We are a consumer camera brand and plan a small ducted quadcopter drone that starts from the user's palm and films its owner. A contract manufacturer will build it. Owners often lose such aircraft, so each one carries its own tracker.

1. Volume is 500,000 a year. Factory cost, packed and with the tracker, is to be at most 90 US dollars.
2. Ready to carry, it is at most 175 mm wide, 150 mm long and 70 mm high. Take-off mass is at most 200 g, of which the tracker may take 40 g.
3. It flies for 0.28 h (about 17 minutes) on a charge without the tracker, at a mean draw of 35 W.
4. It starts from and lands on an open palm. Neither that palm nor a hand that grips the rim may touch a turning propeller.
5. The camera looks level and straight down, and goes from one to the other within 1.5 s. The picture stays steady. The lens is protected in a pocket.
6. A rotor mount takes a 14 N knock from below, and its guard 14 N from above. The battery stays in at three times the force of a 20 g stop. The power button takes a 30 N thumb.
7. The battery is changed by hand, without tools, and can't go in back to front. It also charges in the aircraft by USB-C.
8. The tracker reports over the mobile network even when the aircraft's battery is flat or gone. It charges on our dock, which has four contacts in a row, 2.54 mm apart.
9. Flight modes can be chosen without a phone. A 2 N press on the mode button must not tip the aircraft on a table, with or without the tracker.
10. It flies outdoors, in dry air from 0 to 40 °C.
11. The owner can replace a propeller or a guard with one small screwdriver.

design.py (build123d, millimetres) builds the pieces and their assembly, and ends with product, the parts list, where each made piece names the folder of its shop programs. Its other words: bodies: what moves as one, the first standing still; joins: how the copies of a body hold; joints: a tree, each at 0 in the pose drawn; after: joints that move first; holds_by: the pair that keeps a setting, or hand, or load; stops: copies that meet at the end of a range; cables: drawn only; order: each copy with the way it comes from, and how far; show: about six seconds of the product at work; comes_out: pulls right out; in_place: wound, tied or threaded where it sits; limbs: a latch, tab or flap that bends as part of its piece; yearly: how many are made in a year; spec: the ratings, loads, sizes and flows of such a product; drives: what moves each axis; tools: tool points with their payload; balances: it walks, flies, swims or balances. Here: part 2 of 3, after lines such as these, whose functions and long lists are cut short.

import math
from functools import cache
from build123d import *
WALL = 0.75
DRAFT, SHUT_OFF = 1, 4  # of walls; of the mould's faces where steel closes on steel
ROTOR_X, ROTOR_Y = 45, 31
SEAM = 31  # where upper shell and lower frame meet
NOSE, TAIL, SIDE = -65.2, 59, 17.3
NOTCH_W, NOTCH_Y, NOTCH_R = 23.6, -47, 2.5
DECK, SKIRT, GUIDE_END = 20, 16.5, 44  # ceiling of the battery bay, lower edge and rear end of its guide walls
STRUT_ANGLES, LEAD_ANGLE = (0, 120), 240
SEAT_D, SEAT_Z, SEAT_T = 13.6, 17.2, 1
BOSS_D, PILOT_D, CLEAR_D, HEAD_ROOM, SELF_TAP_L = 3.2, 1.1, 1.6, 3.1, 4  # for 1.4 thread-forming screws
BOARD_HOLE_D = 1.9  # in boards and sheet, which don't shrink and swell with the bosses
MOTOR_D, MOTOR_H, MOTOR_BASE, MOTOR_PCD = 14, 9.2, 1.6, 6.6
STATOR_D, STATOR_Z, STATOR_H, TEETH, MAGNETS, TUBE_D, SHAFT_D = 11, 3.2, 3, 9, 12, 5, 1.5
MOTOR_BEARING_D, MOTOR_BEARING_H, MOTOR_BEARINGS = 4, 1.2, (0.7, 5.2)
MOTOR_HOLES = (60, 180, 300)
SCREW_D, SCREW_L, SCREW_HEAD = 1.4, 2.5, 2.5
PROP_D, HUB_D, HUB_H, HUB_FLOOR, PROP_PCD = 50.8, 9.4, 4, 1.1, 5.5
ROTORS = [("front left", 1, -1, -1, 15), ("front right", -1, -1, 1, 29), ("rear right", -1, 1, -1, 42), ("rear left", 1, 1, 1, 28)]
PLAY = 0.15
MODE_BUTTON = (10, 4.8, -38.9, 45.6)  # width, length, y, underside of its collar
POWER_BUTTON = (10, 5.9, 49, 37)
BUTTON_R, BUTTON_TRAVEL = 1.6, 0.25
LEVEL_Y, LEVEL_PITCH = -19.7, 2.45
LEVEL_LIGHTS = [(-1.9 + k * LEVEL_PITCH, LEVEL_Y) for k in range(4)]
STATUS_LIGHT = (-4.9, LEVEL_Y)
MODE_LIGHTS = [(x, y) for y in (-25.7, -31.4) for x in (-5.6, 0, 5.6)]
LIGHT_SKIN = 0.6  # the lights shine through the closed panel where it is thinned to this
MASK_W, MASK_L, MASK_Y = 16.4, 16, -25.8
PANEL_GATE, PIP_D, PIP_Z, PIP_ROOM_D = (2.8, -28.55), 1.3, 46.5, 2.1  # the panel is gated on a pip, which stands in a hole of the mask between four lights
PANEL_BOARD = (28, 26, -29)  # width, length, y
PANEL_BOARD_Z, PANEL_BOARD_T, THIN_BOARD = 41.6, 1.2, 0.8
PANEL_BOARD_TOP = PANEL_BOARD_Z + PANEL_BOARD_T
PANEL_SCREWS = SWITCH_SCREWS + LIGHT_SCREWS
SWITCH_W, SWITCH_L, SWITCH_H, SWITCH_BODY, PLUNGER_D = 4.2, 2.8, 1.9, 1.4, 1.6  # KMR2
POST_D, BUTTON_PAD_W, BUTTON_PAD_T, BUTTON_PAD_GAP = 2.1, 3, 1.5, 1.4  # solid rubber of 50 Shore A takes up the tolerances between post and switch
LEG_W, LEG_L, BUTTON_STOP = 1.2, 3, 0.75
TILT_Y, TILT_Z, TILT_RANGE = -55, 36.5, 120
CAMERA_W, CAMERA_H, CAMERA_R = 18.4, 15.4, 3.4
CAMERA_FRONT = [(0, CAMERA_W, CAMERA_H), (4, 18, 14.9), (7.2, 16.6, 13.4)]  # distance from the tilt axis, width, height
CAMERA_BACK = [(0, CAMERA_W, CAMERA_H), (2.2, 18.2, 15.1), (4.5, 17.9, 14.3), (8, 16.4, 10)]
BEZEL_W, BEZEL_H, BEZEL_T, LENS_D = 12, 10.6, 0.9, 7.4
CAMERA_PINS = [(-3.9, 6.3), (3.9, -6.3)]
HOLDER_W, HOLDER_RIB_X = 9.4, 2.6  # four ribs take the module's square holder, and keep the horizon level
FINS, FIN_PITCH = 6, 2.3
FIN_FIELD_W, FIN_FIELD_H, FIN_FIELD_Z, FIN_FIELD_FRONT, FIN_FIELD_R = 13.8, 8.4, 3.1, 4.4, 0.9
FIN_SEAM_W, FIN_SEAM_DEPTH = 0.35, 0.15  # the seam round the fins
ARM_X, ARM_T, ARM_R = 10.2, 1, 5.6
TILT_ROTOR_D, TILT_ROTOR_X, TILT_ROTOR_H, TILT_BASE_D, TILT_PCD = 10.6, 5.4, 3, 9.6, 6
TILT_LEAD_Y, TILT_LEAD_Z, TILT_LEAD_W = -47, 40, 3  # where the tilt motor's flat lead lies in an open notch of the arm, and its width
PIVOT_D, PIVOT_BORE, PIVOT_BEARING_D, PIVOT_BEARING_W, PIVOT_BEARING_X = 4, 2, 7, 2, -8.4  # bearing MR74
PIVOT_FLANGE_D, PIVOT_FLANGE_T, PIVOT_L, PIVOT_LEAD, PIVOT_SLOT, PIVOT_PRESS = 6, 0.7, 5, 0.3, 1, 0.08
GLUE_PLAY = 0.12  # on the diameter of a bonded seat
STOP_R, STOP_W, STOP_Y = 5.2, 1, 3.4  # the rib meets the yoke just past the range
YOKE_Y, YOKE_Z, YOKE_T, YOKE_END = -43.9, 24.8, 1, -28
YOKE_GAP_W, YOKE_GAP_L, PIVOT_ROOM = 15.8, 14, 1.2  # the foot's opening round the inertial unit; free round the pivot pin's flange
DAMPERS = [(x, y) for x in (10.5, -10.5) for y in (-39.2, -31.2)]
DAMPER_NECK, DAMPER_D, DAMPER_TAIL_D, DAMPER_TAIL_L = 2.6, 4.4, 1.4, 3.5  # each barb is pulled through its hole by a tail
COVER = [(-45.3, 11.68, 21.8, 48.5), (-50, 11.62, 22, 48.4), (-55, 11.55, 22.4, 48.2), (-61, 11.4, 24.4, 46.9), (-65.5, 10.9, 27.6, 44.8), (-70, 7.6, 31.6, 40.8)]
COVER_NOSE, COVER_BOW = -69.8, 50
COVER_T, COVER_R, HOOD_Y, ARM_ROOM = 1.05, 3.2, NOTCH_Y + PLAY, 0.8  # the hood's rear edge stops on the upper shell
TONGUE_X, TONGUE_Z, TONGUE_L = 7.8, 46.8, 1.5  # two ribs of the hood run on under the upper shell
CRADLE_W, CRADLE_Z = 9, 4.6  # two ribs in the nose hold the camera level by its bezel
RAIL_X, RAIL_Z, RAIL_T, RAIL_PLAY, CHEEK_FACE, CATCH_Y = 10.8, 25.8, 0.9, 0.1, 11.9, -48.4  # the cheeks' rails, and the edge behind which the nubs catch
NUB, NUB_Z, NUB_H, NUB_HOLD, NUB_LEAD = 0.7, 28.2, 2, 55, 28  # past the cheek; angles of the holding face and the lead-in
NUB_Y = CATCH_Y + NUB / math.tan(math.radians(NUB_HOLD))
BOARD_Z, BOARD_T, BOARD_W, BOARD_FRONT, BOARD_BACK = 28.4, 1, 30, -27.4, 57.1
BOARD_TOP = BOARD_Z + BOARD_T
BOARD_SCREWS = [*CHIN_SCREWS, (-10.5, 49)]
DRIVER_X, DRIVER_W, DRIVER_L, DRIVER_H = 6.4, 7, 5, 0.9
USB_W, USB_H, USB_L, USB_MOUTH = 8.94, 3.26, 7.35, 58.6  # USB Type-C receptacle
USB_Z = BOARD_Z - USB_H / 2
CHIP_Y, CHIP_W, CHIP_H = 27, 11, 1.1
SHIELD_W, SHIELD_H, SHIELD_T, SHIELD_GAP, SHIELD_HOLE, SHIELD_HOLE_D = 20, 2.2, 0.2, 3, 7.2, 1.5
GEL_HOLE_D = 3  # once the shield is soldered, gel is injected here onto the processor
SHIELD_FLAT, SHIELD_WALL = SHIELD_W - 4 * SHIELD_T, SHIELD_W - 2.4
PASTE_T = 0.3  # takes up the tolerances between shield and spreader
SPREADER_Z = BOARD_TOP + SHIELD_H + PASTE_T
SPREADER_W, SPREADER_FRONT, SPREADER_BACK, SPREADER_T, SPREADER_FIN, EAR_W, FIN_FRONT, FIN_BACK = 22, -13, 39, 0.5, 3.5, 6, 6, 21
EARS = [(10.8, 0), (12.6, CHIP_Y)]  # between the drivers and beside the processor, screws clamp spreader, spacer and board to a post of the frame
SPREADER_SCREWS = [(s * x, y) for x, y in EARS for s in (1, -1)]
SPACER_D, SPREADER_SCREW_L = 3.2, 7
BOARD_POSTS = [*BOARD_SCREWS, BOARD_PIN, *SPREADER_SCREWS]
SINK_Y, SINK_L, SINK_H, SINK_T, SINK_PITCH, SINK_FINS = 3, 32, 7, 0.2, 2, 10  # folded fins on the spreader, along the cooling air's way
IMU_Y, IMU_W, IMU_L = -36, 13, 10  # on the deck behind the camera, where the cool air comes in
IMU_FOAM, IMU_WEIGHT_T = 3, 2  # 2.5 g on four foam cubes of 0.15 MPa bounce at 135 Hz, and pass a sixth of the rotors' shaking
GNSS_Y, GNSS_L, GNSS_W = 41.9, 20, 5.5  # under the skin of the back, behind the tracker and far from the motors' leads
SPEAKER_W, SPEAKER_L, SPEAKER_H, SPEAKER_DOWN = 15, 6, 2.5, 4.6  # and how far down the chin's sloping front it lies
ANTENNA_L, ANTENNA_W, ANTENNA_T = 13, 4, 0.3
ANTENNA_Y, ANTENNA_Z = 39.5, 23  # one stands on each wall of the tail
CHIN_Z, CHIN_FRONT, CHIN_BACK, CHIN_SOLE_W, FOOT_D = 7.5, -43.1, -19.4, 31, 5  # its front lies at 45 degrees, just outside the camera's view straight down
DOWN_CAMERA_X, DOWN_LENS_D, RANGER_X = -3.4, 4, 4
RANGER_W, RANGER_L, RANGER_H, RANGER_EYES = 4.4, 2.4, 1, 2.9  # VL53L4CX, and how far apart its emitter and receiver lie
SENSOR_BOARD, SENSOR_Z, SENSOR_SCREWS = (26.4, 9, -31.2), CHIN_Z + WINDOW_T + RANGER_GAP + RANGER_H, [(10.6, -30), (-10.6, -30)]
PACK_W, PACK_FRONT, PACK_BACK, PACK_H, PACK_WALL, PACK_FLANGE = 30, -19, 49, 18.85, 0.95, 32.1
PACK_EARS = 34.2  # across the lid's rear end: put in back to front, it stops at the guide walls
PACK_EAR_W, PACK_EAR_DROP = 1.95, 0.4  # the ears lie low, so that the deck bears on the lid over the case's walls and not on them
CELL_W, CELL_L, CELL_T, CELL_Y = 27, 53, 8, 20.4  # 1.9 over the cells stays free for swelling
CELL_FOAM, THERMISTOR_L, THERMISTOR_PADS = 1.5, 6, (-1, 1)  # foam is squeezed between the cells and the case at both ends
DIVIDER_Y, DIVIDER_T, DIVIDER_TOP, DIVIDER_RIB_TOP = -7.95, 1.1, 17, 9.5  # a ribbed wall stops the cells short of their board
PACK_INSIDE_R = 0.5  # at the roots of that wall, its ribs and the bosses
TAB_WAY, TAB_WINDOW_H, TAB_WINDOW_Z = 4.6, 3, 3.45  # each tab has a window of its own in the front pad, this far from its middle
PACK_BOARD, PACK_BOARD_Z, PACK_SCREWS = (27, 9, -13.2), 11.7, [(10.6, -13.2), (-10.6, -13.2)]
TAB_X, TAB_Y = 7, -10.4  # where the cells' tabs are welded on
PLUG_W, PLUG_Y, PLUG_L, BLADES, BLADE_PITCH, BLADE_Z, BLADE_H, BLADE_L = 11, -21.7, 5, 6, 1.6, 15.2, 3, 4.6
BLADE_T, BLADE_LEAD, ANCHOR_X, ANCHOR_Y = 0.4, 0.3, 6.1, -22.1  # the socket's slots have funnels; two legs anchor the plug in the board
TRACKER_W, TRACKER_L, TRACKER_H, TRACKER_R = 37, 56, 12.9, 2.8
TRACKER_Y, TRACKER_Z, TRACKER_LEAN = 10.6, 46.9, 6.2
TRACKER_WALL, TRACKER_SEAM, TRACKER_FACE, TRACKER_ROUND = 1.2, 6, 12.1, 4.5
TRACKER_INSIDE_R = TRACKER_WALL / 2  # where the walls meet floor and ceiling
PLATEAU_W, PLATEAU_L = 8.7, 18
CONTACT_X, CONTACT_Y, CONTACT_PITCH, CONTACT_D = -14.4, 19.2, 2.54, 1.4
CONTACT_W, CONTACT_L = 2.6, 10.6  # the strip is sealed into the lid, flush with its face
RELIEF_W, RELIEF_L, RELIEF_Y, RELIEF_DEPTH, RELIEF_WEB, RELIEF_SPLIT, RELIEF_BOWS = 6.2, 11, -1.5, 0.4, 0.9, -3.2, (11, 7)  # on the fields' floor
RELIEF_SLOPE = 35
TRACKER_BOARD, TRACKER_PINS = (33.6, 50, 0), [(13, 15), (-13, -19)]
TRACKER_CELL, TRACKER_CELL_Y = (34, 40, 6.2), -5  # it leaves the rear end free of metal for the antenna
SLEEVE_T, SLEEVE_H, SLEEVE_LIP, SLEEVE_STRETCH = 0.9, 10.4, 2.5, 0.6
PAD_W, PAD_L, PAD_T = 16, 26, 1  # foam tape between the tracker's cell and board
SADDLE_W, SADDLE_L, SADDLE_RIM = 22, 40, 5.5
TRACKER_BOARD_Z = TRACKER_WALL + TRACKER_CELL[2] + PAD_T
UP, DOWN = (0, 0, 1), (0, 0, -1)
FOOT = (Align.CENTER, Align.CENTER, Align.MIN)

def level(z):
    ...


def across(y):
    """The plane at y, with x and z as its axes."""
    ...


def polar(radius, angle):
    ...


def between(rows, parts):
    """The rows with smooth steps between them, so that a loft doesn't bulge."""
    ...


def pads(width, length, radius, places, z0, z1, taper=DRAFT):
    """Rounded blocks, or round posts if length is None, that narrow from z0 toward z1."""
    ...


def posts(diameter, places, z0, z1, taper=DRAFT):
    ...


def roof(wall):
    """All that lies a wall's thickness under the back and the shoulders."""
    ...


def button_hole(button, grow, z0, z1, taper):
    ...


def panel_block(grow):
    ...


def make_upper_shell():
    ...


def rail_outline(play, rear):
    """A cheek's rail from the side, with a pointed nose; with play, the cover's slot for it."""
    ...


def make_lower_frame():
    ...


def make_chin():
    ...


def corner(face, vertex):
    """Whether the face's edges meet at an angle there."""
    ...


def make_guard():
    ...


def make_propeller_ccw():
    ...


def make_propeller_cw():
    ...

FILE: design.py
def make_motor_base():
    top = MOTOR_BEARINGS[1] + MOTOR_BEARING_H
    with BuildPart() as base:
        with BuildSketch():
            Circle(MOTOR_D / 2 - 0.4)
            with PolarLocations(MOTOR_D / 2 - 2, 3):
                RectangleRounded(1.8, 4, 0.8, mode=Mode.SUBTRACT)
            with Locations(*[polar(MOTOR_PCD / 2, a) for a in MOTOR_HOLES]):
                Circle(SCREW_D / 2, mode=Mode.SUBTRACT)
        extrude(amount=MOTOR_BASE)
        Cylinder(TUBE_D / 2, top, align=FOOT)
        Cylinder(MOTOR_BEARING_D / 2 - 0.4, top, align=FOOT, mode=Mode.SUBTRACT)
        Cylinder(MOTOR_BEARING_D / 2, MOTOR_BEARINGS[0] + MOTOR_BEARING_H, align=FOOT, mode=Mode.SUBTRACT)
        with Locations((0, 0, MOTOR_BEARINGS[1])):
            Cylinder(MOTOR_BEARING_D / 2, MOTOR_BEARING_H, align=FOOT, mode=Mode.SUBTRACT)
    return base.part


def lamination(outer, bore, tooth):
    with BuildSketch() as sheet:
        Circle(outer / 2)
        Circle(outer / 2 - 0.45, mode=Mode.SUBTRACT)
        with PolarLocations(outer / 2, TEETH, 180 / TEETH):
            Rectangle(2, 0.8, mode=Mode.SUBTRACT)
        Circle(bore / 2 + 0.6)
        with PolarLocations((outer + bore) / 4, TEETH):
            Rectangle((outer - bore) / 2 - 0.4, tooth)
        Circle(bore / 2, mode=Mode.SUBTRACT)
    return sheet.sketch


def make_motor_stator():
    with BuildPart() as stator:
        extrude(lamination(STATOR_D, TUBE_D, 0.9), STATOR_H, UP)
    return stator.part


def make_motor_winding():
    root, tip = TUBE_D / 2 + 0.65, STATOR_D / 2 - 0.7
    with BuildPart() as coil:
        with BuildSketch(Plane.YZ.offset(root)):
            with Locations((0, STATOR_H / 2)):
                RectangleRounded(2.1, STATOR_H + 1.7, 0.8)
                Rectangle(0.9, STATOR_H, mode=Mode.SUBTRACT)
        extrude(amount=tip - root)
    with BuildPart() as winding:
        with PolarLocations(0, TEETH):
            add(coil.part)
        with BuildSketch(level(-0.7)):  # the wires from coil to coil
            Circle(root + 0.3)
            Circle(root - 0.3, mode=Mode.SUBTRACT)
        extrude(amount=0.5)
    return winding.part


def make_motor_bell():
    skirt, web = STATOR_Z - 0.4, STATOR_Z + STATOR_H + 1.3
    with BuildPart() as bell:
        with BuildSketch(Plane.XZ):
            Polygon((MOTOR_D / 2 - 0.5, skirt), (MOTOR_D / 2, skirt), (MOTOR_D / 2, web + 0.2), (MOTOR_D / 2 - 0.7, web + 0.8), (4, web + 1), (3.8, MOTOR_H), (SHAFT_D / 2, MOTOR_H),
                    (SHAFT_D / 2, web - 1.05), (1.1, web - 1.05), (1.1, web), (MOTOR_D / 2 - 0.5, web), align=None)
        revolve(axis=Axis.Z)
        with BuildSketch(level(web - 0.1)):
            with PolarLocations(5.1, 6):
                RectangleRounded(1.7, 3.2, 0.7)
            with GridLocations(1, PROP_PCD, 1, 2):
                Circle(SCREW_D / 2)
        extrude(amount=3, mode=Mode.SUBTRACT)
    return bell.part


def magnet_ring(outer, inner, height):
    with BuildPart() as ring:
        with BuildSketch():
            Circle(outer / 2)
            Circle(inner / 2, mode=Mode.SUBTRACT)
            with PolarLocations(inner / 2, MAGNETS):
                Rectangle((outer - inner) * 0.7, 0.5, mode=Mode.SUBTRACT)
        extrude(amount=height)
    return ring.part


def make_motor_magnets():
    return magnet_ring(MOTOR_D - 1, STATOR_D + 0.3, STATOR_H)


def make_motor_shaft():
    with BuildPart() as shaft:
        Cylinder(SHAFT_D / 2, MOTOR_H + HUB_H - 0.5, align=FOOT)
        chamfer(shaft.edges().sort_by(Axis.Z)[-1], 0.3)
        with Locations((0, 0, MOTOR_BEARINGS[0] - 0.35)):
            Cylinder(1.2, 0.3, align=FOOT)  # retaining clip
    return shaft.part


def ring(outer, bore, height):
    with BuildPart() as part:
        Cylinder(outer / 2, height, align=FOOT)
        Cylinder(bore / 2, height, align=FOOT, mode=Mode.SUBTRACT)
    return part.part


def make_motor_bearing():
    return ring(MOTOR_BEARING_D, SHAFT_D + 0.04, MOTOR_BEARING_H)


def screw(length, head, high, point):
    with BuildPart() as part:
        with BuildSketch(Plane.XZ):
            Polygon((0, -length), (SCREW_D / 2 - point / 2, -length), (SCREW_D / 2, point - length), (SCREW_D / 2, 0), (head / 2, 0), (head / 2, high / 2), (head * 0.35, high), (0, high), align=None)
        revolve(axis=Axis.Z)
        with Locations((0, 0, high)):
            for turn in (0, 90):
                Box(head / 2, 0.3, high, rotation=(0, 0, turn), mode=Mode.SUBTRACT)
    return part.part


def make_motor_screw():
    return screw(SCREW_L, SCREW_HEAD, 0.5, 0.15)


def make_tapping_screw():
    return screw(SELF_TAP_L, 2.7, 1.16, 1.1)


def make_spreader_screw():
    return screw(SPREADER_SCREW_L, 2.7, 1.16, 1.1)


# ---- Gimbal: the camera's pieces lie about the tilt axis, and look toward -y

def along_x(diameter, x0, x1):
    return Solid.make_cylinder(diameter / 2, x1 - x0, Plane.YZ.offset(x0))


def camera_hull(rows, way, wall):
    with BuildPart() as hull:
        for row in rows:
            with BuildSketch(across(way * (row[0] - wall * (row is rows[-1])))):
                RectangleRounded(row[1] - 2 * wall, row[2] - 2.2 * wall, CAMERA_R - wall)
        loft()
        fillet(hull.faces().sort_by(Axis.Y)[-(way > 0)].edges(), 1.2 - wall)
    return hull.part


def camera_half(rows, way):
    """A cup with half of the seats for the tilt motor's rotor and the pivot bearing."""
    seat = PIVOT_BEARING_X + PIVOT_BEARING_W
    with BuildPart() as room:
        add(camera_hull(rows, way, WALL + 0.05))
        with BuildSketch(across(0)):
            with Locations((TILT_ROTOR_X + 1.5, 0)):
                Rectangle(5, CAMERA_H + 2, align=(Align.MIN, Align.CENTER))
            with Locations((seat + WALL, 0)):
                Rectangle(5, PIVOT_BEARING_D + 2 * WALL, align=(Align.MAX, Align.CENTER))
            with Locations((seat - PIVOT_BEARING_W / 2, 0)):  # the bearing lies on a rib between two pockets
                with GridLocations(1, 3, 1, 2):
                    Rectangle(PIVOT_BEARING_W, 2.2, mode=Mode.SUBTRACT)
            with Locations(*[(x, z + math.copysign(1, z)) for x, z in CAMERA_PINS]):
                SlotOverall(4.3, 2.3, rotation=90)
            if way < 0:
                with GridLocations(2 * HOLDER_RIB_X, HOLDER_W + 4, 2, 2):
                    Rectangle(WALL, 4)
        extrude(amount=-way * 10, taper=-0.6, mode=Mode.SUBTRACT)
    with BuildPart() as half:
        add(camera_hull(rows, way, 0))
        add(room.part, mode=Mode.SUBTRACT)
        add([along_x(TILT_ROTOR_D + GLUE_PLAY, 0, TILT_ROTOR_X + TILT_ROTOR_H), along_x(TILT_BASE_D + 0.4, 0, CAMERA_W),
             along_x(PIVOT_BEARING_D + GLUE_PLAY, PIVOT_BEARING_X, seat), along_x(PIVOT_BEARING_D - 1, -CAMERA_W, 0)], mode=Mode.SUBTRACT)
    return half.part


def make_camera_front():
    nose = CAMERA_FRONT[-1][0]
    with BuildPart() as front:
        add(camera_half(CAMERA_FRONT, -1))
        with BuildSketch(across(-nose)):
            RectangleRounded(BEZEL_W, BEZEL_H, 2.5)
        extrude(amount=BEZEL_T, taper=15)
        with BuildSketch(across(-nose + 2)):
            Circle(LENS_D / 2 + 0.05)
        extrude(amount=4, mode=Mode.SUBTRACT)
        with Locations((-CAMERA_W / 2 - 0.1, -STOP_R - STOP_W / 2, 0)):  # stop rib
            Box(1.2, STOP_R + STOP_W / 2 - PIVOT_BEARING_D / 2 + 0.45, STOP_W, align=(Align.CENTER, Align.MIN, Align.CENTER))
        with BuildSketch(across(0)):
            with Locations(*CAMERA_PINS):
                Circle(0.55)
        extrude(amount=1.6, mode=Mode.SUBTRACT)
    return front.part


def make_camera_back():
    with BuildPart() as fin:
        with BuildSketch(Plane.YZ):
            Polygon((4.8, CAMERA_H / 2 - 0.9), (7.6, CAMERA_H / 2 - 1.2), (9, 4.6), (9, 0), (7.7, 0), (7.7, 4.7), align=None)
        extrude(amount=0.45, both=True)
    with BuildPart() as seam:
        with BuildSketch(level(FIN_FIELD_Z - FIN_FIELD_H / 2)):
            with Locations((0, FIN_FIELD_FRONT)):
                RectangleRounded(FIN_FIELD_W, 6, FIN_FIELD_R, align=(Align.CENTER, Align.MIN))
        extrude(amount=CAMERA_H)
        with BuildSketch(across(0)):
            with Locations((0, FIN_FIELD_Z)):
                RectangleRounded(FIN_FIELD_W - 2 * FIN_SEAM_W, FIN_FIELD_H - 2 * FIN_SEAM_W, FIN_FIELD_R)
        extrude(amount=-CAMERA_W, mode=Mode.SUBTRACT)
        add(camera_hull(CAMERA_BACK, 1, FIN_SEAM_DEPTH), mode=Mode.SUBTRACT)
    with BuildPart() as back:
        add(camera_half(CAMERA_BACK, 1))
        add(seam.part, mode=Mode.SUBTRACT)
        with GridLocations(FIN_PITCH, 1, FINS, 1):
            add(fin.part)
        with BuildSketch(across(0)):
            with Locations(*CAMERA_PINS):
                Circle(0.5)
        extrude(amount=1.2, taper=3)
    return back.part


def make_camera_module():  # half-inch sensor on its board, holder and lens barrel
    with BuildPart() as module:
        with BuildSketch(across(5.6)):
            RectangleRounded(10.4, 10, 1.8)
        extrude(amount=1)
        with BuildSketch(across(4.6)):
            RectangleRounded(HOLDER_W, HOLDER_W, 1.5)
        extrude(amount=6)
        with BuildSketch(across(0)):
            Circle(LENS_D / 2 + 0.6)
        extrude(amount=CAMERA_FRONT[-1][0] - WALL - 0.05)
        with BuildSketch(across(0)):
            Circle(LENS_D / 2)
        extrude(amount=CAMERA_FRONT[-1][0] + 0.2)
    return module.part


def make_lens():
    with BuildPart() as lens:
        with BuildSketch(across(-CAMERA_FRONT[-1][0] - 0.2)):
            Circle(LENS_D / 2)
        extrude(amount=BEZEL_T - 0.3)
        fillet(lens.edges().sort_by(Axis.Y)[0], 0.4)
    return lens.part


# The tilt motor's pieces lie along z, from the face that is screwed to the yoke
TILT_MOTOR_H = ARM_X - TILT_ROTOR_X


def make_tilt_stator():  # base with two screw holes, bearing tube and teeth
    with BuildPart() as stator:
        with BuildSketch():
            Circle(TILT_BASE_D / 2)
            with GridLocations(TILT_PCD, 1, 2, 1):
                Circle(SCREW_D / 2, mode=Mode.SUBTRACT)
        extrude(amount=MOTOR_BASE)
        Cylinder(1.6, TILT_MOTOR_H - 0.8, align=FOOT)
        extrude(Pos(0, 0, MOTOR_BASE + 0.7) * lamination(TILT_ROTOR_D - 2.4, 2.6, 1.1), 1.5, UP)
        Cylinder(SHAFT_D / 2 + 0.02, TILT_MOTOR_H, align=FOOT, mode=Mode.SUBTRACT)
    return stator.part


def make_tilt_rotor():
    with BuildPart() as rotor:
        with Locations((0, 0, TILT_MOTOR_H - TILT_ROTOR_H)):
            Cylinder(TILT_ROTOR_D / 2, TILT_ROTOR_H, align=FOOT)
            Cylinder(TILT_ROTOR_D / 2 - 0.4, TILT_ROTOR_H - 0.7, align=FOOT, mode=Mode.SUBTRACT)
            add(magnet_ring(TILT_ROTOR_D - 0.7, TILT_ROTOR_D - 2.1, TILT_ROTOR_H - 0.7))
        with Locations((0, 0, 0.3)):
            Cylinder(SHAFT_D / 2, TILT_MOTOR_H - 0.4, align=FOOT)
    return rotor.part

def make_pivot_pin():  # hollow and slotted: it is clipped round the camera's finished lead and then pressed in dry
    shank, bore = (PIVOT_D + PIVOT_PRESS) / 2, PIVOT_BORE / 2
    with BuildPart() as pin:
        with BuildSketch(Plane.XZ) as section:
            Polygon((bore, -PIVOT_FLANGE_T), (PIVOT_FLANGE_D / 2, -PIVOT_FLANGE_T), (PIVOT_FLANGE_D / 2, 0), (shank, 0),
                    (shank, PIVOT_L - PIVOT_LEAD), (shank - PIVOT_LEAD, PIVOT_L), (bore, PIVOT_L), align=None)
            outer_mouth, inner_mouth = section.vertices().group_by(Axis.X)[0].sort_by(Axis.Y)
            fillet(outer_mouth, PIVOT_FLANGE_T - 0.1)
            fillet(section.vertices().sort_by_distance(inner_mouth)[0], PIVOT_LEAD)
        revolve(axis=Axis.Z)
        add(pads(PIVOT_FLANGE_D / 2, PIVOT_SLOT, 0, [(-PIVOT_FLANGE_D / 4 - 0.3, 0)], -1, PIVOT_L + 1, -0.6), mode=Mode.SUBTRACT)
    return pin.part


def make_pivot_outer_ring():
    return ring(PIVOT_BEARING_D, (PIVOT_BEARING_D + PIVOT_D) / 2 + 0.04, PIVOT_BEARING_W)


def make_pivot_inner_ring():
    return ring((PIVOT_BEARING_D + PIVOT_D) / 2, PIVOT_D, PIVOT_BEARING_W)


def yoke_holes(side):
    """What the mould's side cores form in each arm."""
    spots = [(TILT_Z + s * TILT_PCD / 2, CLEAR_D) for s in (1, -1)] if side > 0 else [(TILT_Z, PIVOT_D)]
    return [Pos(0, TILT_Y, z) * along_x(d, *sorted((side * (ARM_X - 0.5), side * (ARM_X + 3)))) for z, d in spots]


def lead_notch():
    return pads(6, 1.6, 0, [(ARM_X + 2.7, TILT_LEAD_Y)], TILT_LEAD_Z - TILT_LEAD_W / 2 - PLAY, TILT_Z + ARM_R + 1, 0)


def make_yoke():
    reach, outer = YOKE_Y - TILT_Y, ARM_X + ARM_T
    arm = [(YOKE_Y + YOKE_T, 0.12), (TILT_Y + 1.4, 0), (TILT_Y - 1.4, 0), (TILT_Y - ARM_R - 1, -0.06)]  # drafted, but for a flat seat at the axis
    with BuildPart() as yoke:
        with BuildSketch(level(TILT_Z - ARM_R - 1)):
            Polygon(*[(face + s * draft, y) for face, s in ((ARM_X, -1), (outer, 1)) for y, draft in arm[::s]], align=None)
            mirror(about=Plane.YZ)
            with Locations((-ARM_X, TILT_Y + STOP_Y)):  # the step on which the camera's lug stops
                Polygon((-0.3, 0), (0.75, 0), (0.85, reach - STOP_Y + YOKE_T), (-0.3, reach - STOP_Y + YOKE_T), align=None)
        extrude(amount=2 * ARM_R + 2)
        with BuildSketch(Plane.YZ):
            with Locations((TILT_Y, TILT_Z)):
                Circle(ARM_R)
                Trapezoid(2 * ARM_R + 0.4, reach + YOKE_T, 89, rotation=90, align=(Align.CENTER, Align.MAX))
        extrude(amount=SIDE, both=True, mode=Mode.INTERSECT)
        with BuildSketch(across(YOKE_Y)):
            with Locations((0, YOKE_Z)):
                Rectangle(2 * outer + 0.24, TILT_Z + ARM_R + 0.2 - YOKE_Z, align=(Align.CENTER, Align.MIN))
            with Locations((0, TILT_Z - 1)):
                with GridLocations(2.8, 1, 5, 1):
                    SlotOverall(9, 1.5, rotation=90, mode=Mode.SUBTRACT)  # cooling air passes here
        extrude(amount=-YOKE_T)
        with BuildSketch(level(YOKE_Z)):
            with Locations((0, YOKE_Y)):
                Trapezoid(2 * DAMPERS[0][0] + 6.4, YOKE_END - YOKE_Y, 89, align=(Align.CENTER, Align.MIN))
            with Locations((0, YOKE_END + 0.1)):
                Trapezoid(YOKE_GAP_W, YOKE_GAP_L, 88, rotation=180, align=(Align.CENTER, Align.MIN), mode=Mode.SUBTRACT)
            with Locations(*DAMPERS):
                Circle(DAMPER_NECK / 2, mode=Mode.SUBTRACT)
        extrude(amount=YOKE_T + 0.1)
        with BuildSketch(Plane.YZ):  # the foot's draft
            Polygon((YOKE_Y + YOKE_T, YOKE_Z + YOKE_T + 0.1), (YOKE_END, YOKE_Z + YOKE_T - 0.07), (YOKE_END, YOKE_Z + YOKE_T + 0.1), align=None)
        extrude(amount=SIDE, both=True, mode=Mode.SUBTRACT)
        add([*yoke_holes(1), *yoke_holes(-1), lead_notch()], mode=Mode.SUBTRACT)
    return yoke.part


def make_damper():
    neck, rim, tail, top = DAMPER_NECK / 2, DAMPER_D / 2, DAMPER_TAIL_D / 2, YOKE_Z - DECK
    barb = [(neck, 0), (neck + 0.5, 0), (neck + 0.5, 0.5), (tail, 1.5), (tail, 1.5 + DAMPER_TAIL_L), (0, 1.5 + DAMPER_TAIL_L)]
    with BuildPart() as damper:
        with BuildSketch(Plane.XZ):
            Polygon(*[(r, -z) for r, z in barb[::-1]], (neck, WALL), (rim, WALL), (rim, WALL + 0.8), (neck - 0.2, WALL + 1.5),
                    (neck - 0.2, top - 1.5), (rim, top - 0.8), (rim, top), (neck, top), *[(r, top + YOKE_T + z) for r, z in barb], align=None)
        revolve(axis=Axis.Z)
    return damper.part


def cover_hull(wall):
    rows = between(COVER, 2)
    near = [(rows[max(k - 1, 0)], rows[min(k + 1, len(rows) - 1)]) for k in range(len(rows))]
    with BuildPart() as hull:
        for (y, half, low, high), (a, b) in zip(rows, near):
            side, top = (wall * math.hypot(1, (a[i] - b[i]) / (a[0] - b[0])) for i in (1, 3))
            with BuildSketch(across(y)):
                with Locations((0, (low + high) / 2)):
                    RectangleRounded(2 * (half - side), high - low - 2 * top, COVER_R - wall)
        loft()
        with Locations((0, COVER_NOSE + COVER_BOW, TILT_Z)):
            Sphere(COVER_BOW - wall, mode=Mode.INTERSECT)
    return hull.part


def hood_plan(inset):
    """The upper shell's notch, as the cover's hood fills it."""
    return pads(NOTCH_W - 2 * inset, 30, NOTCH_R - inset, [(0, HOOD_Y - inset - 15)], TILT_Z, 70, 0)


def make_camera_cover():
    rear, tip, root = COVER[0][0], CHEEK_FACE + NUB, COVER[0][1] - 0.3
    run = lambda angle: (tip - root) / math.tan(math.radians(angle))
    with BuildPart() as room:
        add(cover_hull(COVER_T))
        with BuildSketch(across(rear)):
            with Locations(*[(s * TONGUE_X, TONGUE_Z - COVER_T) for s in (1, -1)]):
                Rectangle(COVER_T, 4, align=(Align.CENTER, Align.MIN))
        extrude(amount=20, taper=-0.6, mode=Mode.SUBTRACT)
        with BuildSketch(across(TILT_Y - CAMERA_FRONT[-1][0] - BEZEL_T - PLAY)):
            with Locations(*[(0, TILT_Z + s * CRADLE_Z) for s in (1, -1)]):
                Rectangle(CRADLE_W, COVER_T)
        extrude(amount=8, taper=-0.6, mode=Mode.SUBTRACT)
    with BuildPart() as behind:
        add(pads(2 * NOTCH_W, 10, 0, [(0, NOTCH_Y)], TILT_Z, 50, 0))
        add(hood_plan(0), mode=Mode.SUBTRACT)
    with BuildPart() as cover:
        add(cover_hull(0))
        add([room.part, behind.part], mode=Mode.SUBTRACT)
        with BuildSketch(across(HOOD_Y - 0.5)):
            with Locations(*[(s * TONGUE_X, TONGUE_Z - COVER_T / 2) for s in (1, -1)]):
                Rectangle(COVER_T, COVER_T)
        extrude(amount=-TONGUE_L - 0.5)
        chamfer(cover.edges(Select.LAST).group_by(Axis.Y)[-1].group_by(Axis.Z)[-1], 0.4)
        with BuildSketch(Plane.YZ):  # the sides clear the yoke's arms; under each arm a springy finger runs on the rail
            with Locations((TILT_Y, TILT_Z)):
                Circle(ARM_R + ARM_ROOM)
                Trapezoid(2 * (ARM_R + ARM_ROOM) + 0.5, 10, 88.5, rotation=90, align=(Align.CENTER, Align.MAX))
            Polygon(*rail_outline(RAIL_PLAY, rear + 1), align=None)
        extrude(amount=SIDE, both=True, mode=Mode.SUBTRACT)
        with BuildSketch(level(NUB_Z - NUB_H / 2)):  # nubs that click in behind the cheeks
            Polygon((root, NUB_Y - run(NUB_HOLD)), (tip, NUB_Y), (root, NUB_Y + run(NUB_LEAD)), align=None)
            mirror(about=Plane.YZ)
        extrude(amount=NUB_H)
    return cover.part


# ---- Panel and buttons

def make_panel():
    with BuildPart() as windows:  # of the level, status and mode lights
        with BuildSketch(level(PANEL_BOARD_Z)):
            with Locations(*LEVEL_LIGHTS):
                Circle(0.5)
            with Locations(STATUS_LIGHT):
                SlotOverall(1.9, 1.1)
            with Locations(*MODE_LIGHTS):
                Circle(0.65)
        extrude(amount=10)
        add(roof(WALL - LIGHT_SKIN), mode=Mode.SUBTRACT)
    with BuildPart() as under:
        add(roof(WALL))
        add(posts(PIP_D, [PANEL_GATE], PIP_Z, 50, -DRAFT), mode=Mode.SUBTRACT)
    with BuildPart() as panel:
        add(panel_block(0))
        add(roof(0), mode=Mode.INTERSECT)
        add(under.part, mode=Mode.SUBTRACT)
        add([button_hole(MODE_BUTTON, PLAY, PANEL_BOARD_Z, 50, 0), windows.part], mode=Mode.SUBTRACT)
    return panel.part


def button(sizes, board_top):
    width, _, y, collar = sizes
    foot = board_top + SWITCH_H + BUTTON_PAD_GAP
    with BuildPart() as room:
        add(button_hole(sizes, -WALL, collar - 2, 50, DRAFT))
        add(roof(WALL), mode=Mode.INTERSECT)
        add(posts(POST_D, [(0, y)], foot, 50, -0.6), mode=Mode.SUBTRACT)
    with BuildPart() as cap:
        add(button_hole(sizes, 0, collar, 50, 0.5))
        add(roof(0), mode=Mode.INTERSECT)
        fillet(cap.faces().sort_by(Axis.Z)[-1].edges(), 0.3)
        add(button_hole(sizes, WALL, collar, collar - WALL, 0))  # flange
        add(room.part, mode=Mode.SUBTRACT)
        if foot < collar:
            add(posts(POST_D, [(0, y)], foot, collar + 0.2, -0.6))
        add(pads(LEG_W, LEG_L, 0.3, [(s * width / 2, y) for s in (1, -1)], collar - WALL, board_top + BUTTON_STOP, 0.6))
    return cap.part


def make_mode_button():
    return button(MODE_BUTTON, PANEL_BOARD_TOP)


def make_power_button():
    return button(POWER_BUTTON, BOARD_TOP)


def make_button_pad():
    return plate(BUTTON_PAD_W, BUTTON_PAD_W, BUTTON_PAD_T, 0.5)


def make_switch_body():
    with BuildPart() as body:
        Box(SWITCH_W, SWITCH_L, SWITCH_BODY, align=FOOT)
        with Locations((0, 0, SWITCH_BODY - 0.5 - BUTTON_TRAVEL)):
            Cylinder(PLUNGER_D / 2 + 0.05, 2, align=FOOT, mode=Mode.SUBTRACT)
            Cylinder(PLUNGER_D / 2 + 0.45, 0.3 + BUTTON_TRAVEL, align=FOOT, mode=Mode.SUBTRACT)
    return body.part


def make_switch_plunger():
    with BuildPart() as plunger:
        add(posts(PLUNGER_D, [(0, 0)], SWITCH_BODY - 0.5, SWITCH_H, 0))
        add(posts(PLUNGER_D + 0.8, [(0, 0)], SWITCH_BODY - 0.5, SWITCH_BODY - 0.2, 0))
    return plunger.part


def make_light_mask():
    with BuildPart() as mask:
        with BuildSketch(level(PANEL_BOARD_TOP)):
            with Locations((0, MASK_Y)):
                RectangleRounded(MASK_W, MASK_L, 1)
            with Locations(*MODE_LIGHTS):
                RectangleRounded(4, 3.6, 0.8, mode=Mode.SUBTRACT)
            with Locations(*[(x, y - 0.2) for x, y in LEVEL_LIGHTS]):
                RectangleRounded(LEVEL_PITCH - 0.7, 3, 0.4, mode=Mode.SUBTRACT)
            with Locations((STATUS_LIGHT[0], LEVEL_Y - 0.2)):
                RectangleRounded(3, 3, 0.4, mode=Mode.SUBTRACT)
            with Locations(PANEL_GATE):
                Circle(PIP_ROOM_D / 2, mode=Mode.SUBTRACT)
        extrude(amount=8)
        add(roof(WALL), mode=Mode.INTERSECT)
    return mask.part


# ---- Boards, cooling and sensors

def board(sizes, holes, thickness=THIN_BOARD):
    width, length, y = sizes
    with BuildPart() as bare:
        with BuildSketch():
            with Locations((0, y)):
                RectangleRounded(width, length, 1.5)
            if holes:
                with Locations(*holes):
                    Circle(BOARD_HOLE_D / 2, mode=Mode.SUBTRACT)
        extrude(amount=thickness)
    return bare.part


BOARD_OUTLINE = [(s * x, y) for s in (1, -1) for x, y in ((BOARD_W / 2 - 1, BOARD_FRONT), (BOARD_W / 2, BOARD_FRONT + 1), (BOARD_W / 2, BOARD_BACK - 4.9), (7, BOARD_BACK))[::s]]


def make_main_board():
    with BuildPart() as bare:
        with BuildSketch():
            Polygon(*BOARD_OUTLINE, align=None)
            with Locations(*BOARD_POSTS):
                Circle(BOARD_HOLE_D / 2, mode=Mode.SUBTRACT)
        extrude(amount=BOARD_T)
    return bare.part


def make_panel_board():
    return board(PANEL_BOARD, PANEL_SCREWS, PANEL_BOARD_T)


def make_inertial_board():
    return board((IMU_W, IMU_L, 0), [])


def make_sensor_board():
    return board(SENSOR_BOARD, SENSOR_SCREWS)


def make_battery_board():
    return board(PACK_BOARD, PACK_SCREWS)


def make_tracker_board():
    return board(TRACKER_BOARD, TRACKER_PINS)


def plate(width, length, thickness, radius=1):
    return pads(width, length, radius, [(0, 0)], 0, thickness, 0)


def make_processor():
    return plate(CHIP_W, CHIP_W, CHIP_H, 0)


def make_thermal_pad():  # gel, as it spreads under the shield and fills the hole
    with BuildPart() as gel:
        add(plate(CHIP_W - 0.5, CHIP_W - 0.5, SHIELD_H - SHIELD_T - CHIP_H, 4))
        Cylinder(GEL_HOLE_D / 2, SHIELD_H - CHIP_H, align=FOOT)
    return gel.part


def make_rotor_driver():
    return plate(DRIVER_W, DRIVER_L, DRIVER_H, 0)


def make_driver_pad():  # gel, as it cures under the spreader
    return plate(DRIVER_W, DRIVER_L, SPREADER_Z - BOARD_TOP - DRIVER_H, 0.5)


def make_thermal_paste():
    return plate(CHIP_W + 1, CHIP_W + 1, PASTE_T, 3)


def make_spacer():
    return ring(SPACER_D, CLEAR_D + 0.1, SPREADER_Z - BOARD_TOP)


def make_range_sensor():
    return plate(RANGER_W, RANGER_L, RANGER_H, 0)


def flange(length, height, thickness):
    """A wall bent up at one thickness' radius from a sheet that lies on z = 0 and ends at x = 0."""
    with BuildPart() as wall:
        with BuildSketch(Plane.XZ):
            with Locations((0, 2 * thickness)):
                Circle(2 * thickness)
                Circle(thickness, mode=Mode.SUBTRACT)
                Rectangle(2 * thickness, 2 * thickness, align=(Align.MIN, Align.MAX), mode=Mode.INTERSECT)
            with Locations((thickness, 2 * thickness)):
                Rectangle(thickness, height - 2 * thickness, align=Align.MIN)
        extrude(amount=length / 2, both=True)
    return wall.part


def make_shield():  # drawn as it is stamped, open side up
    with BuildPart() as shield:
        with BuildSketch():
            Rectangle(SHIELD_FLAT, SHIELD_WALL)
            Rectangle(SHIELD_WALL, SHIELD_FLAT)
            with GridLocations(2 * SHIELD_HOLE, 2 * SHIELD_HOLE, 2, 2):
                Circle(SHIELD_HOLE_D / 2, mode=Mode.SUBTRACT)
            Circle(GEL_HOLE_D / 2, mode=Mode.SUBTRACT)
        extrude(amount=SHIELD_T)
        with PolarLocations(SHIELD_FLAT / 2, 4):
            with GridLocations(1, (SHIELD_WALL + SHIELD_GAP) / 2, 1, 2):
                add(flange((SHIELD_WALL - SHIELD_GAP) / 2, SHIELD_H, SHIELD_T))
    return shield.part


def make_heat_spreader():
    fin_l, fin_y = FIN_BACK - FIN_FRONT, (FIN_BACK + FIN_FRONT) / 2
    with BuildPart() as spreader:
        with BuildSketch() as sheet:
            with Locations((0, SPREADER_FRONT)):
                Rectangle(SPREADER_W - 2, SPREADER_BACK - SPREADER_FRONT, align=(Align.CENTER, Align.MIN))
            with Locations((0, fin_y)):
                Rectangle(SPREADER_W, fin_l)
            for x, y in EARS:
                with Locations((0, y)):
                    RectangleRounded(2 * x + EAR_W, EAR_W, 1)
            fillet([v for v in sheet.vertices() if abs(abs(v.X) - SPREADER_W / 2 + 1) < 0.01 and SPREADER_FRONT + 1 < v.Y < SPREADER_BACK - 1], 0.5)
            with Locations(*SPREADER_SCREWS):
                Circle(BOARD_HOLE_D / 2, mode=Mode.SUBTRACT)
        extrude(amount=SPREADER_T)
        with Locations((0, fin_y)):
            with PolarLocations(SPREADER_W / 2, 2):
                add(flange(fin_l, SPREADER_FIN, SPREADER_T))
    return spreader.part


def make_cooling_fins():  # one strip, folded up and down
    with BuildPart() as fins:
        with BuildSketch(Plane.XZ):
            for k in range(SINK_FINS):
                with Locations((k * SINK_PITCH, SINK_H / 2)):
                    Rectangle(SINK_T, SINK_H)
            for k in range(SINK_FINS - 1):
                with Locations(((k + 0.5) * SINK_PITCH, SINK_H - SINK_T / 2 if k % 2 else SINK_T / 2)):
                    Rectangle(SINK_PITCH, SINK_T)
        extrude(amount=-SINK_L)
    return fins.part


def make_inertial_foam():
    return plate(IMU_FOAM, IMU_FOAM, IMU_FOAM, 0.5)


def make_inertial_weight():
    return plate(IMU_W, IMU_L, IMU_WEIGHT_T, 1.5)


def make_satellite_antenna():  # as it sticks under the back
    with BuildPart() as film:
        add(pads(GNSS_L, GNSS_W, 0.5, [(0, GNSS_Y)], SEAM, 50, 0))
        add(roof(WALL), mode=Mode.INTERSECT)
        add(roof(WALL + ANTENNA_T), mode=Mode.SUBTRACT)
    return film.part


def make_film_antenna():
    return plate(ANTENNA_L, ANTENNA_W, ANTENNA_T, 0.5)


def make_speaker():  # lies on its gasket, the diaphragm downward
    with BuildPart() as speaker:
        add(plate(SPEAKER_W, SPEAKER_L, SPEAKER_H, 0.8))
        add(plate(SPEAKER_W - 1.6, SPEAKER_L - 1.6, 0.5, 0.5), mode=Mode.SUBTRACT)
    return speaker.part


def make_down_camera():
    with BuildPart() as camera:
        Box(5, 5, 1.8, align=FOOT)
        Cylinder(DOWN_LENS_D / 2, 2.8, align=FOOT)
    return camera.part


def make_usb_socket():  # USB Type-C: mouth 8.34 x 2.56, at y = 0
    with BuildPart() as socket:
        with BuildSketch(Plane.XZ):
            SlotOverall(USB_W, USB_H)
        extrude(amount=USB_L)
        with BuildSketch(Plane.XZ):
            SlotOverall(8.34, 2.56)
        extrude(amount=6.2, mode=Mode.SUBTRACT)
        with BuildSketch(across(-1.8)):
            Rectangle(6.7, 0.7)
        extrude(amount=5)
    return socket.part


# ---- Battery

BLADE_XS = [(k - (BLADES - 1) / 2) * BLADE_PITCH for k in range(BLADES)]


def blades(thickness, height, y0, y1):
    return pads(thickness, y1 - y0, 0, [(x, (y0 + y1) / 2) for x in BLADE_XS], BLADE_Z - height / 2, BLADE_Z + height / 2, 0)


def make_battery_plug():
    face = PLUG_Y + PLUG_L / 2
    with BuildPart() as plug:
        add(pads(PLUG_W, PLUG_L, 0.4, [(0, PLUG_Y)], PACK_BOARD_Z + THIN_BOARD, BOARD_Z, 0))
        add(blades(BLADE_T, BLADE_H, face, face + BLADE_L))
        add(pads(2 * ANCHOR_X + 0.5, BLADE_T, 0, [(0, ANCHOR_Y)], BOARD_Z - 2, BOARD_Z, 0))
    return plug.part


def make_battery_socket():
    with BuildPart() as socket:
        add(pads(PLUG_W, BLADE_L + 1.4, 0.4, [(0, PACK_FRONT + BLADE_L / 2 + 0.7)], PACK_BOARD_Z + THIN_BOARD, PACK_H - 0.2, 0))
        add(blades(BLADE_T + 0.04, BLADE_H + 0.8, PACK_FRONT - 1, PACK_FRONT + BLADE_L + 0.3), mode=Mode.SUBTRACT)
        with BuildSketch(level(BLADE_Z)):
            with Locations(*[(x, PACK_FRONT) for x in BLADE_XS]):
                Trapezoid(BLADE_T + 2 * BLADE_LEAD, 2 * BLADE_LEAD, 60, align=(Align.CENTER, Align.MIN))
        extrude(amount=BLADE_H / 2 + 0.4, both=True, mode=Mode.SUBTRACT)
    return socket.part


PACK_L, PACK_Y = PACK_BACK - PACK_FRONT, (PACK_BACK + PACK_FRONT) / 2


def pack_hull(wall):
    with BuildPart() as hull:
        add(pads(PACK_W - 2 * wall, PACK_L - 2 * wall, 3.2 - wall, [(0, PACK_Y)], PACK_H, wall))
        fillet(hull.faces().sort_by(Axis.Z)[0].edges(), 2.6 - wall)
    return hull.part


def inside_corners(part):
    """The edges at which two faces meet in a notch."""
    sides = {}
    for face in part.faces():
        for edge in face.edges():
            sides.setdefault(edge, []).append(face.normal_at(edge @ 0.5))
    return [edge for edge, ways in sides.items() if ways[0].dot(ways[-1]) < 0.6 and part.is_inside(edge @ 0.5 + (ways[0] - ways[-1]).normalized() * 0.02)]


def make_battery_case():
    face, screw_y = DIVIDER_Y + DIVIDER_T / 2, PACK_SCREWS[0][1]
    with BuildPart() as divider:
        add(pads(PACK_W, DIVIDER_T, 0, [(0, DIVIDER_Y)], DIVIDER_TOP, 0, -0.5))
        add(pads(TAB_WAY, 3, 0, [(s * TAB_X, DIVIDER_Y) for s in (1, -1)], PACK_WALL + CELL_T / 2 - 1, PACK_H, -DRAFT), mode=Mode.SUBTRACT)
        with BuildSketch(Plane.YZ):  # it leads the cells' pad in
            Polygon((face - 0.3, DIVIDER_TOP + 0.1), (face + 0.3, DIVIDER_TOP + 0.1), (face + 0.3, DIVIDER_TOP - 2), align=None)
        extrude(amount=PACK_W, both=True, mode=Mode.SUBTRACT)
        add(pads(PACK_WALL, DIVIDER_Y - PACK_FRONT, 0, [(0, (DIVIDER_Y + PACK_FRONT) / 2)], DIVIDER_RIB_TOP, 0, -0.5))
        add(pads(PACK_WALL, DIVIDER_Y - screw_y, 0, [(x, (DIVIDER_Y + y) / 2) for x, y in PACK_SCREWS], DIVIDER_RIB_TOP, 0, -0.5))
    with BuildPart() as room:
        add(pack_hull(PACK_WALL))
        add(divider.part, mode=Mode.SUBTRACT)
    with BuildPart() as case:
        add(pack_hull(0))
        add(room.part, mode=Mode.SUBTRACT)
        add(posts(BOSS_D, PACK_SCREWS, PACK_BOARD_Z, PACK_WALL / 2, -0.6))
        add(posts(PILOT_D, PACK_SCREWS, PACK_BOARD_Z, PACK_BOARD_Z - 3.8, 0), mode=Mode.SUBTRACT)
        add(pads(PLUG_W + 0.2, 3, 0, [(0, PACK_FRONT)], PACK_BOARD_Z + THIN_BOARD - 0.1, PACK_H + 1, -DRAFT), mode=Mode.SUBTRACT)
        roots = [e for e in inside_corners(case.part) if (e @ 0.5).Z < DIVIDER_TOP - 1 and (e @ 0.5).Y > PACK_FRONT + PACK_WALL]  # of divider, ribs and bosses
        fillet(roots, PACK_INSIDE_R)
    return case.part


def make_battery_lid():
    inside = PACK_W - 2 * PACK_WALL - 0.3
    with BuildPart() as lid:
        add(pads(PACK_FLANGE, PACK_L, 2.5, [(0, PACK_Y)], PACK_H, PACK_H + PACK_WALL))
        ears = [(s * (PACK_EARS - PACK_EAR_W) / 2, GUIDE_END + 2) for s in (1, -1)]
        add([pads(PACK_EAR_W, 3, 0.5, ears, PACK_H, PACK_H + reach) for reach in (PACK_WALL - PACK_EAR_DROP, -PACK_EAR_DROP - 0.1)])
        add(pads(inside, PACK_L - PACK_W + inside, 2.15, [(0, PACK_Y)], PACK_H, PACK_H - 1, 3))  # the lip of the bonded lap joint
        add(pads(inside - 2.1, PACK_L - PACK_W + inside - 2.1, 1.1, [(0, PACK_Y)], PACK_H, PACK_H - 2, -DRAFT), mode=Mode.SUBTRACT)
        add(pads(PLUG_W + 0.6, 6, 0, [(0, PACK_FRONT)], PACK_H, PACK_H - 2, 0), mode=Mode.SUBTRACT)
    return lid.part


def pouch(width, length, thickness):
    with BuildPart() as cell:
        Box(width, length, thickness, align=FOOT)
        fillet(cell.edges(), 0.28 * thickness)
    return cell.part


def make_cell():
    return pouch(CELL_W, CELL_L, CELL_T)


def make_cell_foam():
    return plate(CELL_W - 6, 2 * CELL_T - 4, CELL_FOAM, 2)


def make_cell_pad():  # it covers the cells' tab ends, and keeps the four tabs apart
    with BuildPart() as pad:
        with BuildSketch():
            RectangleRounded(CELL_W, 2 * CELL_T, 2)
            with GridLocations(2 * TAB_X, 2 * TAB_WINDOW_Z, 2, 2):
                RectangleRounded(TAB_WAY, TAB_WINDOW_H, 0.5, mode=Mode.SUBTRACT)
        extrude(amount=CELL_FOAM)
    return pad.part


def make_thermistor():
    return plate(THERMISTOR_L, 3, 0.5, 0.5)


# ---- Tracker, about the middle of its underside

def tracker_half(wall, z):
    return pads(TRACKER_W - 2 * wall, TRACKER_L - 2 * wall, TRACKER_R - wall, [(0, 0)], TRACKER_SEAM, z)


def tracker_tongue(play):
    """The base's lip, which is bonded into the lid all round."""
    inset = TRACKER_WALL / 2 + 0.05 - play
    return pads(TRACKER_W - 2 * inset, TRACKER_L - 2 * inset, TRACKER_R - inset, [(0, 0)], TRACKER_SEAM, TRACKER_SEAM + 0.7 + play, 3)


def make_tracker_base():
    with BuildPart() as room:
        add(pads(TRACKER_W - 2 * TRACKER_WALL - 0.2, TRACKER_L - 2 * TRACKER_WALL - 0.2, TRACKER_R - TRACKER_WALL, [(0, 0)], TRACKER_WALL, TRACKER_H, -DRAFT))
        fillet(room.faces().sort_by(Axis.Z)[0].edges(), TRACKER_INSIDE_R)
    with BuildPart() as base:
        add(tracker_half(0, 0))
        fillet(base.faces().sort_by(Axis.Z)[0].edges(), TRACKER_INSIDE_R + TRACKER_WALL)
        add(tracker_tongue(0))
        add(room.part, mode=Mode.SUBTRACT)
        add(posts(BOSS_D - 1, [(s * CONTACT_X, CONTACT_Y) for s in (1, -1)], TRACKER_BOARD_Z, TRACKER_WALL / 2, -DRAFT))  # they carry the board's rear end
    return base.part


def tracker_top(wall):
    """The lid's body: its rear edge is well rounded, the others are bevelled; with a wall, the room inside."""
    with BuildPart() as top:
        add(tracker_half(wall, TRACKER_FACE - wall))
        rim = top.faces().sort_by(Axis.Z)[-1].edges()
        if wall:
            fillet(rim, TRACKER_INSIDE_R)
        else:
            chamfer(rim, 0.55)
        with BuildSketch(Plane.YZ):
            with Locations((TRACKER_L / 2 - TRACKER_ROUND + 0.1, TRACKER_FACE - TRACKER_ROUND + 0.1)):
                Rectangle(10, 10, align=Align.MIN)
                Circle(TRACKER_ROUND - wall, mode=Mode.SUBTRACT)
        extrude(amount=TRACKER_W, both=True, mode=Mode.SUBTRACT)
    return top.part

def make_tracker_lid():
    board_top, ceiling = TRACKER_BOARD_Z + THIN_BOARD, TRACKER_FACE - TRACKER_WALL
    with BuildPart() as room:  # with the board's posts, and a pad behind the relief
        add(tracker_top(TRACKER_WALL))
        add(posts(BOSS_D - 1, TRACKER_PINS, board_top, TRACKER_H, -DRAFT), mode=Mode.SUBTRACT)
        add(posts(CLEAR_D - 0.1, TRACKER_PINS, board_top, TRACKER_BOARD_Z - 0.2, 5), mode=Mode.SUBTRACT)
        add(pads(RELIEF_W + 2.4, RELIEF_L + 2.4, 2, [(0, RELIEF_Y)], ceiling - RELIEF_DEPTH, ceiling + 0.3, -30), mode=Mode.SUBTRACT)
    with BuildPart() as relief:  # two upright fields over a low one, with bowed ends and bevelled sides; the lid's skin runs on between them
        with BuildSketch(level(TRACKER_FACE - RELIEF_DEPTH)) as fields:
            with Locations((0, RELIEF_Y)):
                Rectangle(RELIEF_W, RELIEF_L + 1)
            for s, bow in zip((1, -1), RELIEF_BOWS):
                with Locations((0, RELIEF_Y + s * (RELIEF_L / 2 - bow))):
                    Circle(bow, mode=Mode.INTERSECT)
            with Locations((0, RELIEF_Y + RELIEF_SPLIT)):
                Rectangle(RELIEF_W + 1, RELIEF_WEB, mode=Mode.SUBTRACT)
                Rectangle(RELIEF_WEB, RELIEF_L, align=(Align.CENTER, Align.MIN), mode=Mode.SUBTRACT)
            fillet([v for field in fields.faces() for v in field.vertices() if corner(field, v)], 0.35)
        extrude(amount=RELIEF_DEPTH + 0.1, taper=-RELIEF_SLOPE)
    with BuildPart() as plateau:  # it runs out to the lid's side and rear edges
        add(pads(2 * PLATEAU_W, 2 * PLATEAU_L, 2.6, [(-TRACKER_W / 2, TRACKER_L / 2)], TRACKER_SEAM + 1, TRACKER_H, 3))
        add(tracker_half(0.05, TRACKER_H + 1), mode=Mode.INTERSECT)
        chamfer(plateau.faces().sort_by(Axis.Z)[-1].edges(), 0.45)
    with BuildPart() as lid:
        add(tracker_top(0))
        add(relief.part, mode=Mode.SUBTRACT)
        add(plateau.part)
        add(room.part, mode=Mode.SUBTRACT)
        add(pads(CONTACT_W + GLUE_PLAY, CONTACT_L + GLUE_PLAY, CONTACT_W / 2, [(CONTACT_X, CONTACT_Y)], ceiling - 1, TRACKER_H + 1, 0), mode=Mode.SUBTRACT)
        add(tracker_tongue(0.12), mode=Mode.SUBTRACT)
    return lid.part


def make_contact_block():
    with BuildPart() as block:
        add(pads(CONTACT_W, CONTACT_L, CONTACT_W / 2 - GLUE_PLAY / 2, [(0, 0)], 0, TRACKER_H - TRACKER_BOARD_Z - THIN_BOARD, 0))
        with GridLocations(1, CONTACT_PITCH, 1, 4):
            Cylinder(CONTACT_D / 2, 20, mode=Mode.SUBTRACT)
    return block.part


def make_contact():
    return posts(CONTACT_D, [(0, 0)], 0, TRACKER_H + 0.1 - TRACKER_BOARD_Z - THIN_BOARD, 0)


def make_tracker_cell():
    return pouch(*TRACKER_CELL)


def make_sleeve():
    with BuildPart() as sleeve:
        add(pads(TRACKER_W + 2 * SLEEVE_T, TRACKER_L + 2 * SLEEVE_T, TRACKER_R + SLEEVE_T, [(0, 0)], -SLEEVE_T + 0.2, SLEEVE_H, 0))
        fillet(sleeve.faces().sort_by(Axis.Z)[0].edges(), 1.2)
        fillet(sleeve.faces().sort_by(Axis.Z)[-1].edges(), 0.4)
        add(pads(TRACKER_W - SLEEVE_STRETCH, TRACKER_L - SLEEVE_STRETCH, TRACKER_R, [(0, 0)], 0, TRACKER_H, 0), mode=Mode.SUBTRACT)
        add(pads(TRACKER_W - 2 * SLEEVE_LIP, TRACKER_L - 2 * SLEEVE_LIP, 2, [(0, 0)], -2, 1, 0), mode=Mode.SUBTRACT)
    return sleeve.part


def make_tracker_pad():
    return plate(PAD_W, PAD_L, PAD_T, 2)


def make_tracker_saddle():  # flat under the tracker, and shaped to the aircraft's back
    with BuildPart() as saddle:
        with BuildSketch():
            RectangleRounded(SADDLE_W, SADDLE_L, 3)
            RectangleRounded(SADDLE_W - 2 * SADDLE_RIM, SADDLE_L - 2 * SADDLE_RIM, 2, mode=Mode.SUBTRACT)
        extrude(amount=-3)
        add(TRACKER.inverse() * roof(0), mode=Mode.SUBTRACT)
    return saddle.part


# ---- Places

MOTOR_PLACES = [Pos(sx * ROTOR_X, sy * ROTOR_Y, SEAT_Z) * Rot(0, 0, sy * (LEAD_ANGLE if sx > 0 else 180 - LEAD_ANGLE)) for _, sx, sy, _, _ in ROTORS]
BELL_PLACES = [Pos(sx * ROTOR_X, sy * ROTOR_Y, SEAT_Z) * Rot(0, 0, angle) for _, sx, sy, _, angle in ROTORS]
CAMERA = Pos(0, TILT_Y, TILT_Z)
TILT_MOTOR = CAMERA * Pos(ARM_X, 0, 0) * Rot(0, -90, 0)
PIVOT = CAMERA * Rot(0, 90, 0)
TRACKER = Pos(0, TRACKER_Y, TRACKER_Z) * Rot(-TRACKER_LEAN, 0, 0)
SPEAKER = Pos(0, CHIN_FRONT, SKIRT) * Rot(-45, 0, 0) * Pos(0, SPEAKER_DOWN, WALL)
FLIP, UPRIGHT = Rot(180, 0, 0), Rot(90, 0, 0)
TAIL_WALL = SIDE - WALL - (SEAM - ANTENNA_Z) * math.tan(math.radians(DRAFT))
ANTENNAS = [Pos(s * TAIL_WALL, ANTENNA_Y, ANTENNA_Z) * Rot(0, s * (DRAFT - 90), 0) * Rot(0, 0, 90) for s in (1, -1)]
CELL_FRONT, CELL_BACK = CELL_Y - CELL_L / 2, CELL_Y + CELL_L / 2
SWITCHES = [Pos(0, MODE_BUTTON[2], PANEL_BOARD_TOP), Pos(0, POWER_BUTTON[2], BOARD_TOP)]
SPREADER_TOP = SPREADER_Z + SPREADER_T
CONTACTS = Pos(CONTACT_X, CONTACT_Y, TRACKER_BOARD_Z + THIN_BOARD)

if __name__ == "__main__":
    guard, ccw, cw, damper = make_guard(), make_propeller_ccw(), make_propeller_cw(), make_damper()
    motor_base, stator, winding, bearing = make_motor_base(), make_motor_stator(), make_motor_winding(), make_motor_bearing()
    bell, magnets, shaft = make_motor_bell(), make_motor_magnets(), make_motor_shaft()
    motor_screw, tapping_screw = make_motor_screw(), make_tapping_screw()
    spreader_screw, spacer, foam_cube = make_spreader_screw(), make_spacer(), make_inertial_foam()
    driver, driver_pad, button_pad = make_rotor_driver(), make_driver_pad(), make_button_pad()
    switch, plunger, film, cell, contact = make_switch_body(), make_switch_plunger(), make_film_antenna(), make_cell(), make_contact()
    assembly = Compound(children=[
        Location() * make_lower_frame(),  # Lower frame-1
        Location() * make_upper_shell(),  # Upper shell-1
        Location() * make_chin(),  # Chin-1
        *[Rot(0, 0, turn) * Pos(ROTOR_X, 0) * guard for turn in (0, 180)],  # Guard
        *[place * motor_base for place in MOTOR_PLACES],  # Motor base
        *[place * Pos(0, 0, STATOR_Z) * stator for place in MOTOR_PLACES],  # Motor stator
        *[place * Pos(0, 0, STATOR_Z) * winding for place in MOTOR_PLACES],  # Motor winding
        *[place * Pos(0, 0, z) * bearing for place in MOTOR_PLACES for z in MOTOR_BEARINGS],  # Motor bearing
        *[place * bell for place in BELL_PLACES],  # Motor bell
        *[place * Pos(0, 0, STATOR_Z) * magnets for place in BELL_PLACES],  # Motor magnets
        *[place * shaft for place in BELL_PLACES],  # Motor shaft
        *[place * Pos(0, 0, MOTOR_H) * cw for place in BELL_PLACES[0::2]],  # Propeller CW
        *[place * Pos(0, 0, MOTOR_H) * ccw for place in BELL_PLACES[1::2]],  # Propeller CCW
        *[place * Pos(*polar(MOTOR_PCD / 2, a), -SEAT_T) * FLIP * motor_screw for place in MOTOR_PLACES for a in MOTOR_HOLES],  # Motor screw
        *[place * Pos(0, s * PROP_PCD / 2, MOTOR_H + HUB_FLOOR) * motor_screw for place in BELL_PLACES for s in (1, -1)],  # Propeller screw
        Location() * make_yoke(),  # Yoke-1
        *[Pos(x, y, DECK) * damper for x, y in DAMPERS],  # Damper
        TILT_MOTOR * make_tilt_stator(),  # Tilt stator-1
        TILT_MOTOR * make_tilt_rotor(),  # Tilt rotor-1
        *[TILT_MOTOR * Pos(s * TILT_PCD / 2, 0, -ARM_T) * FLIP * motor_screw for s in (1, -1)],  # Tilt screw
        PIVOT * Pos(0, 0, -ARM_X - ARM_T) * make_pivot_pin(),  # Pivot pin-1
        PIVOT * Pos(0, 0, PIVOT_BEARING_X) * make_pivot_inner_ring(),  # Pivot inner ring-1
        PIVOT * Pos(0, 0, PIVOT_BEARING_X) * make_pivot_outer_ring(),  # Pivot outer ring-1
        CAMERA * make_camera_front(),  # Camera front-1
        CAMERA * make_camera_back(),  # Camera back-1
        CAMERA * make_camera_module(),  # Camera module-1
        CAMERA * make_lens(),  # Lens-1
        Location() * make_camera_cover(),  # Camera cover-1
        Location() * make_panel(),  # Panel-1
        Location() * make_mode_button(),  # Mode button-1
        Location() * make_power_button(),  # Power button-1
        *[place * switch for place in SWITCHES],  # Switch
        *[place * plunger for place in SWITCHES],  # Switch plunger
        *[place * Pos(0, 0, SWITCH_H + BUTTON_PAD_GAP - BUTTON_PAD_T) * button_pad for place in SWITCHES],  # Button pad
        Location() * make_light_mask(),  # Light mask-1
        Pos(0, 0, PANEL_BOARD_Z) * make_panel_board(),  # Panel board-1
        *[Pos(x, y, PANEL_BOARD_Z) * FLIP * tapping_screw for x, y in PANEL_SCREWS],  # Panel screw
        Pos(0, 0, BOARD_Z) * make_main_board(),  # Main board-1
        *[Pos(x, y, BOARD_TOP) * tapping_screw for x, y in BOARD_SCREWS],  # Board screw
        Pos(0, USB_MOUTH, USB_Z) * make_usb_socket(),  # USB socket-1
        Location() * make_battery_plug(),  # Battery plug-1
        Pos(0, CHIP_Y, BOARD_TOP) * make_processor(),  # Processor-1
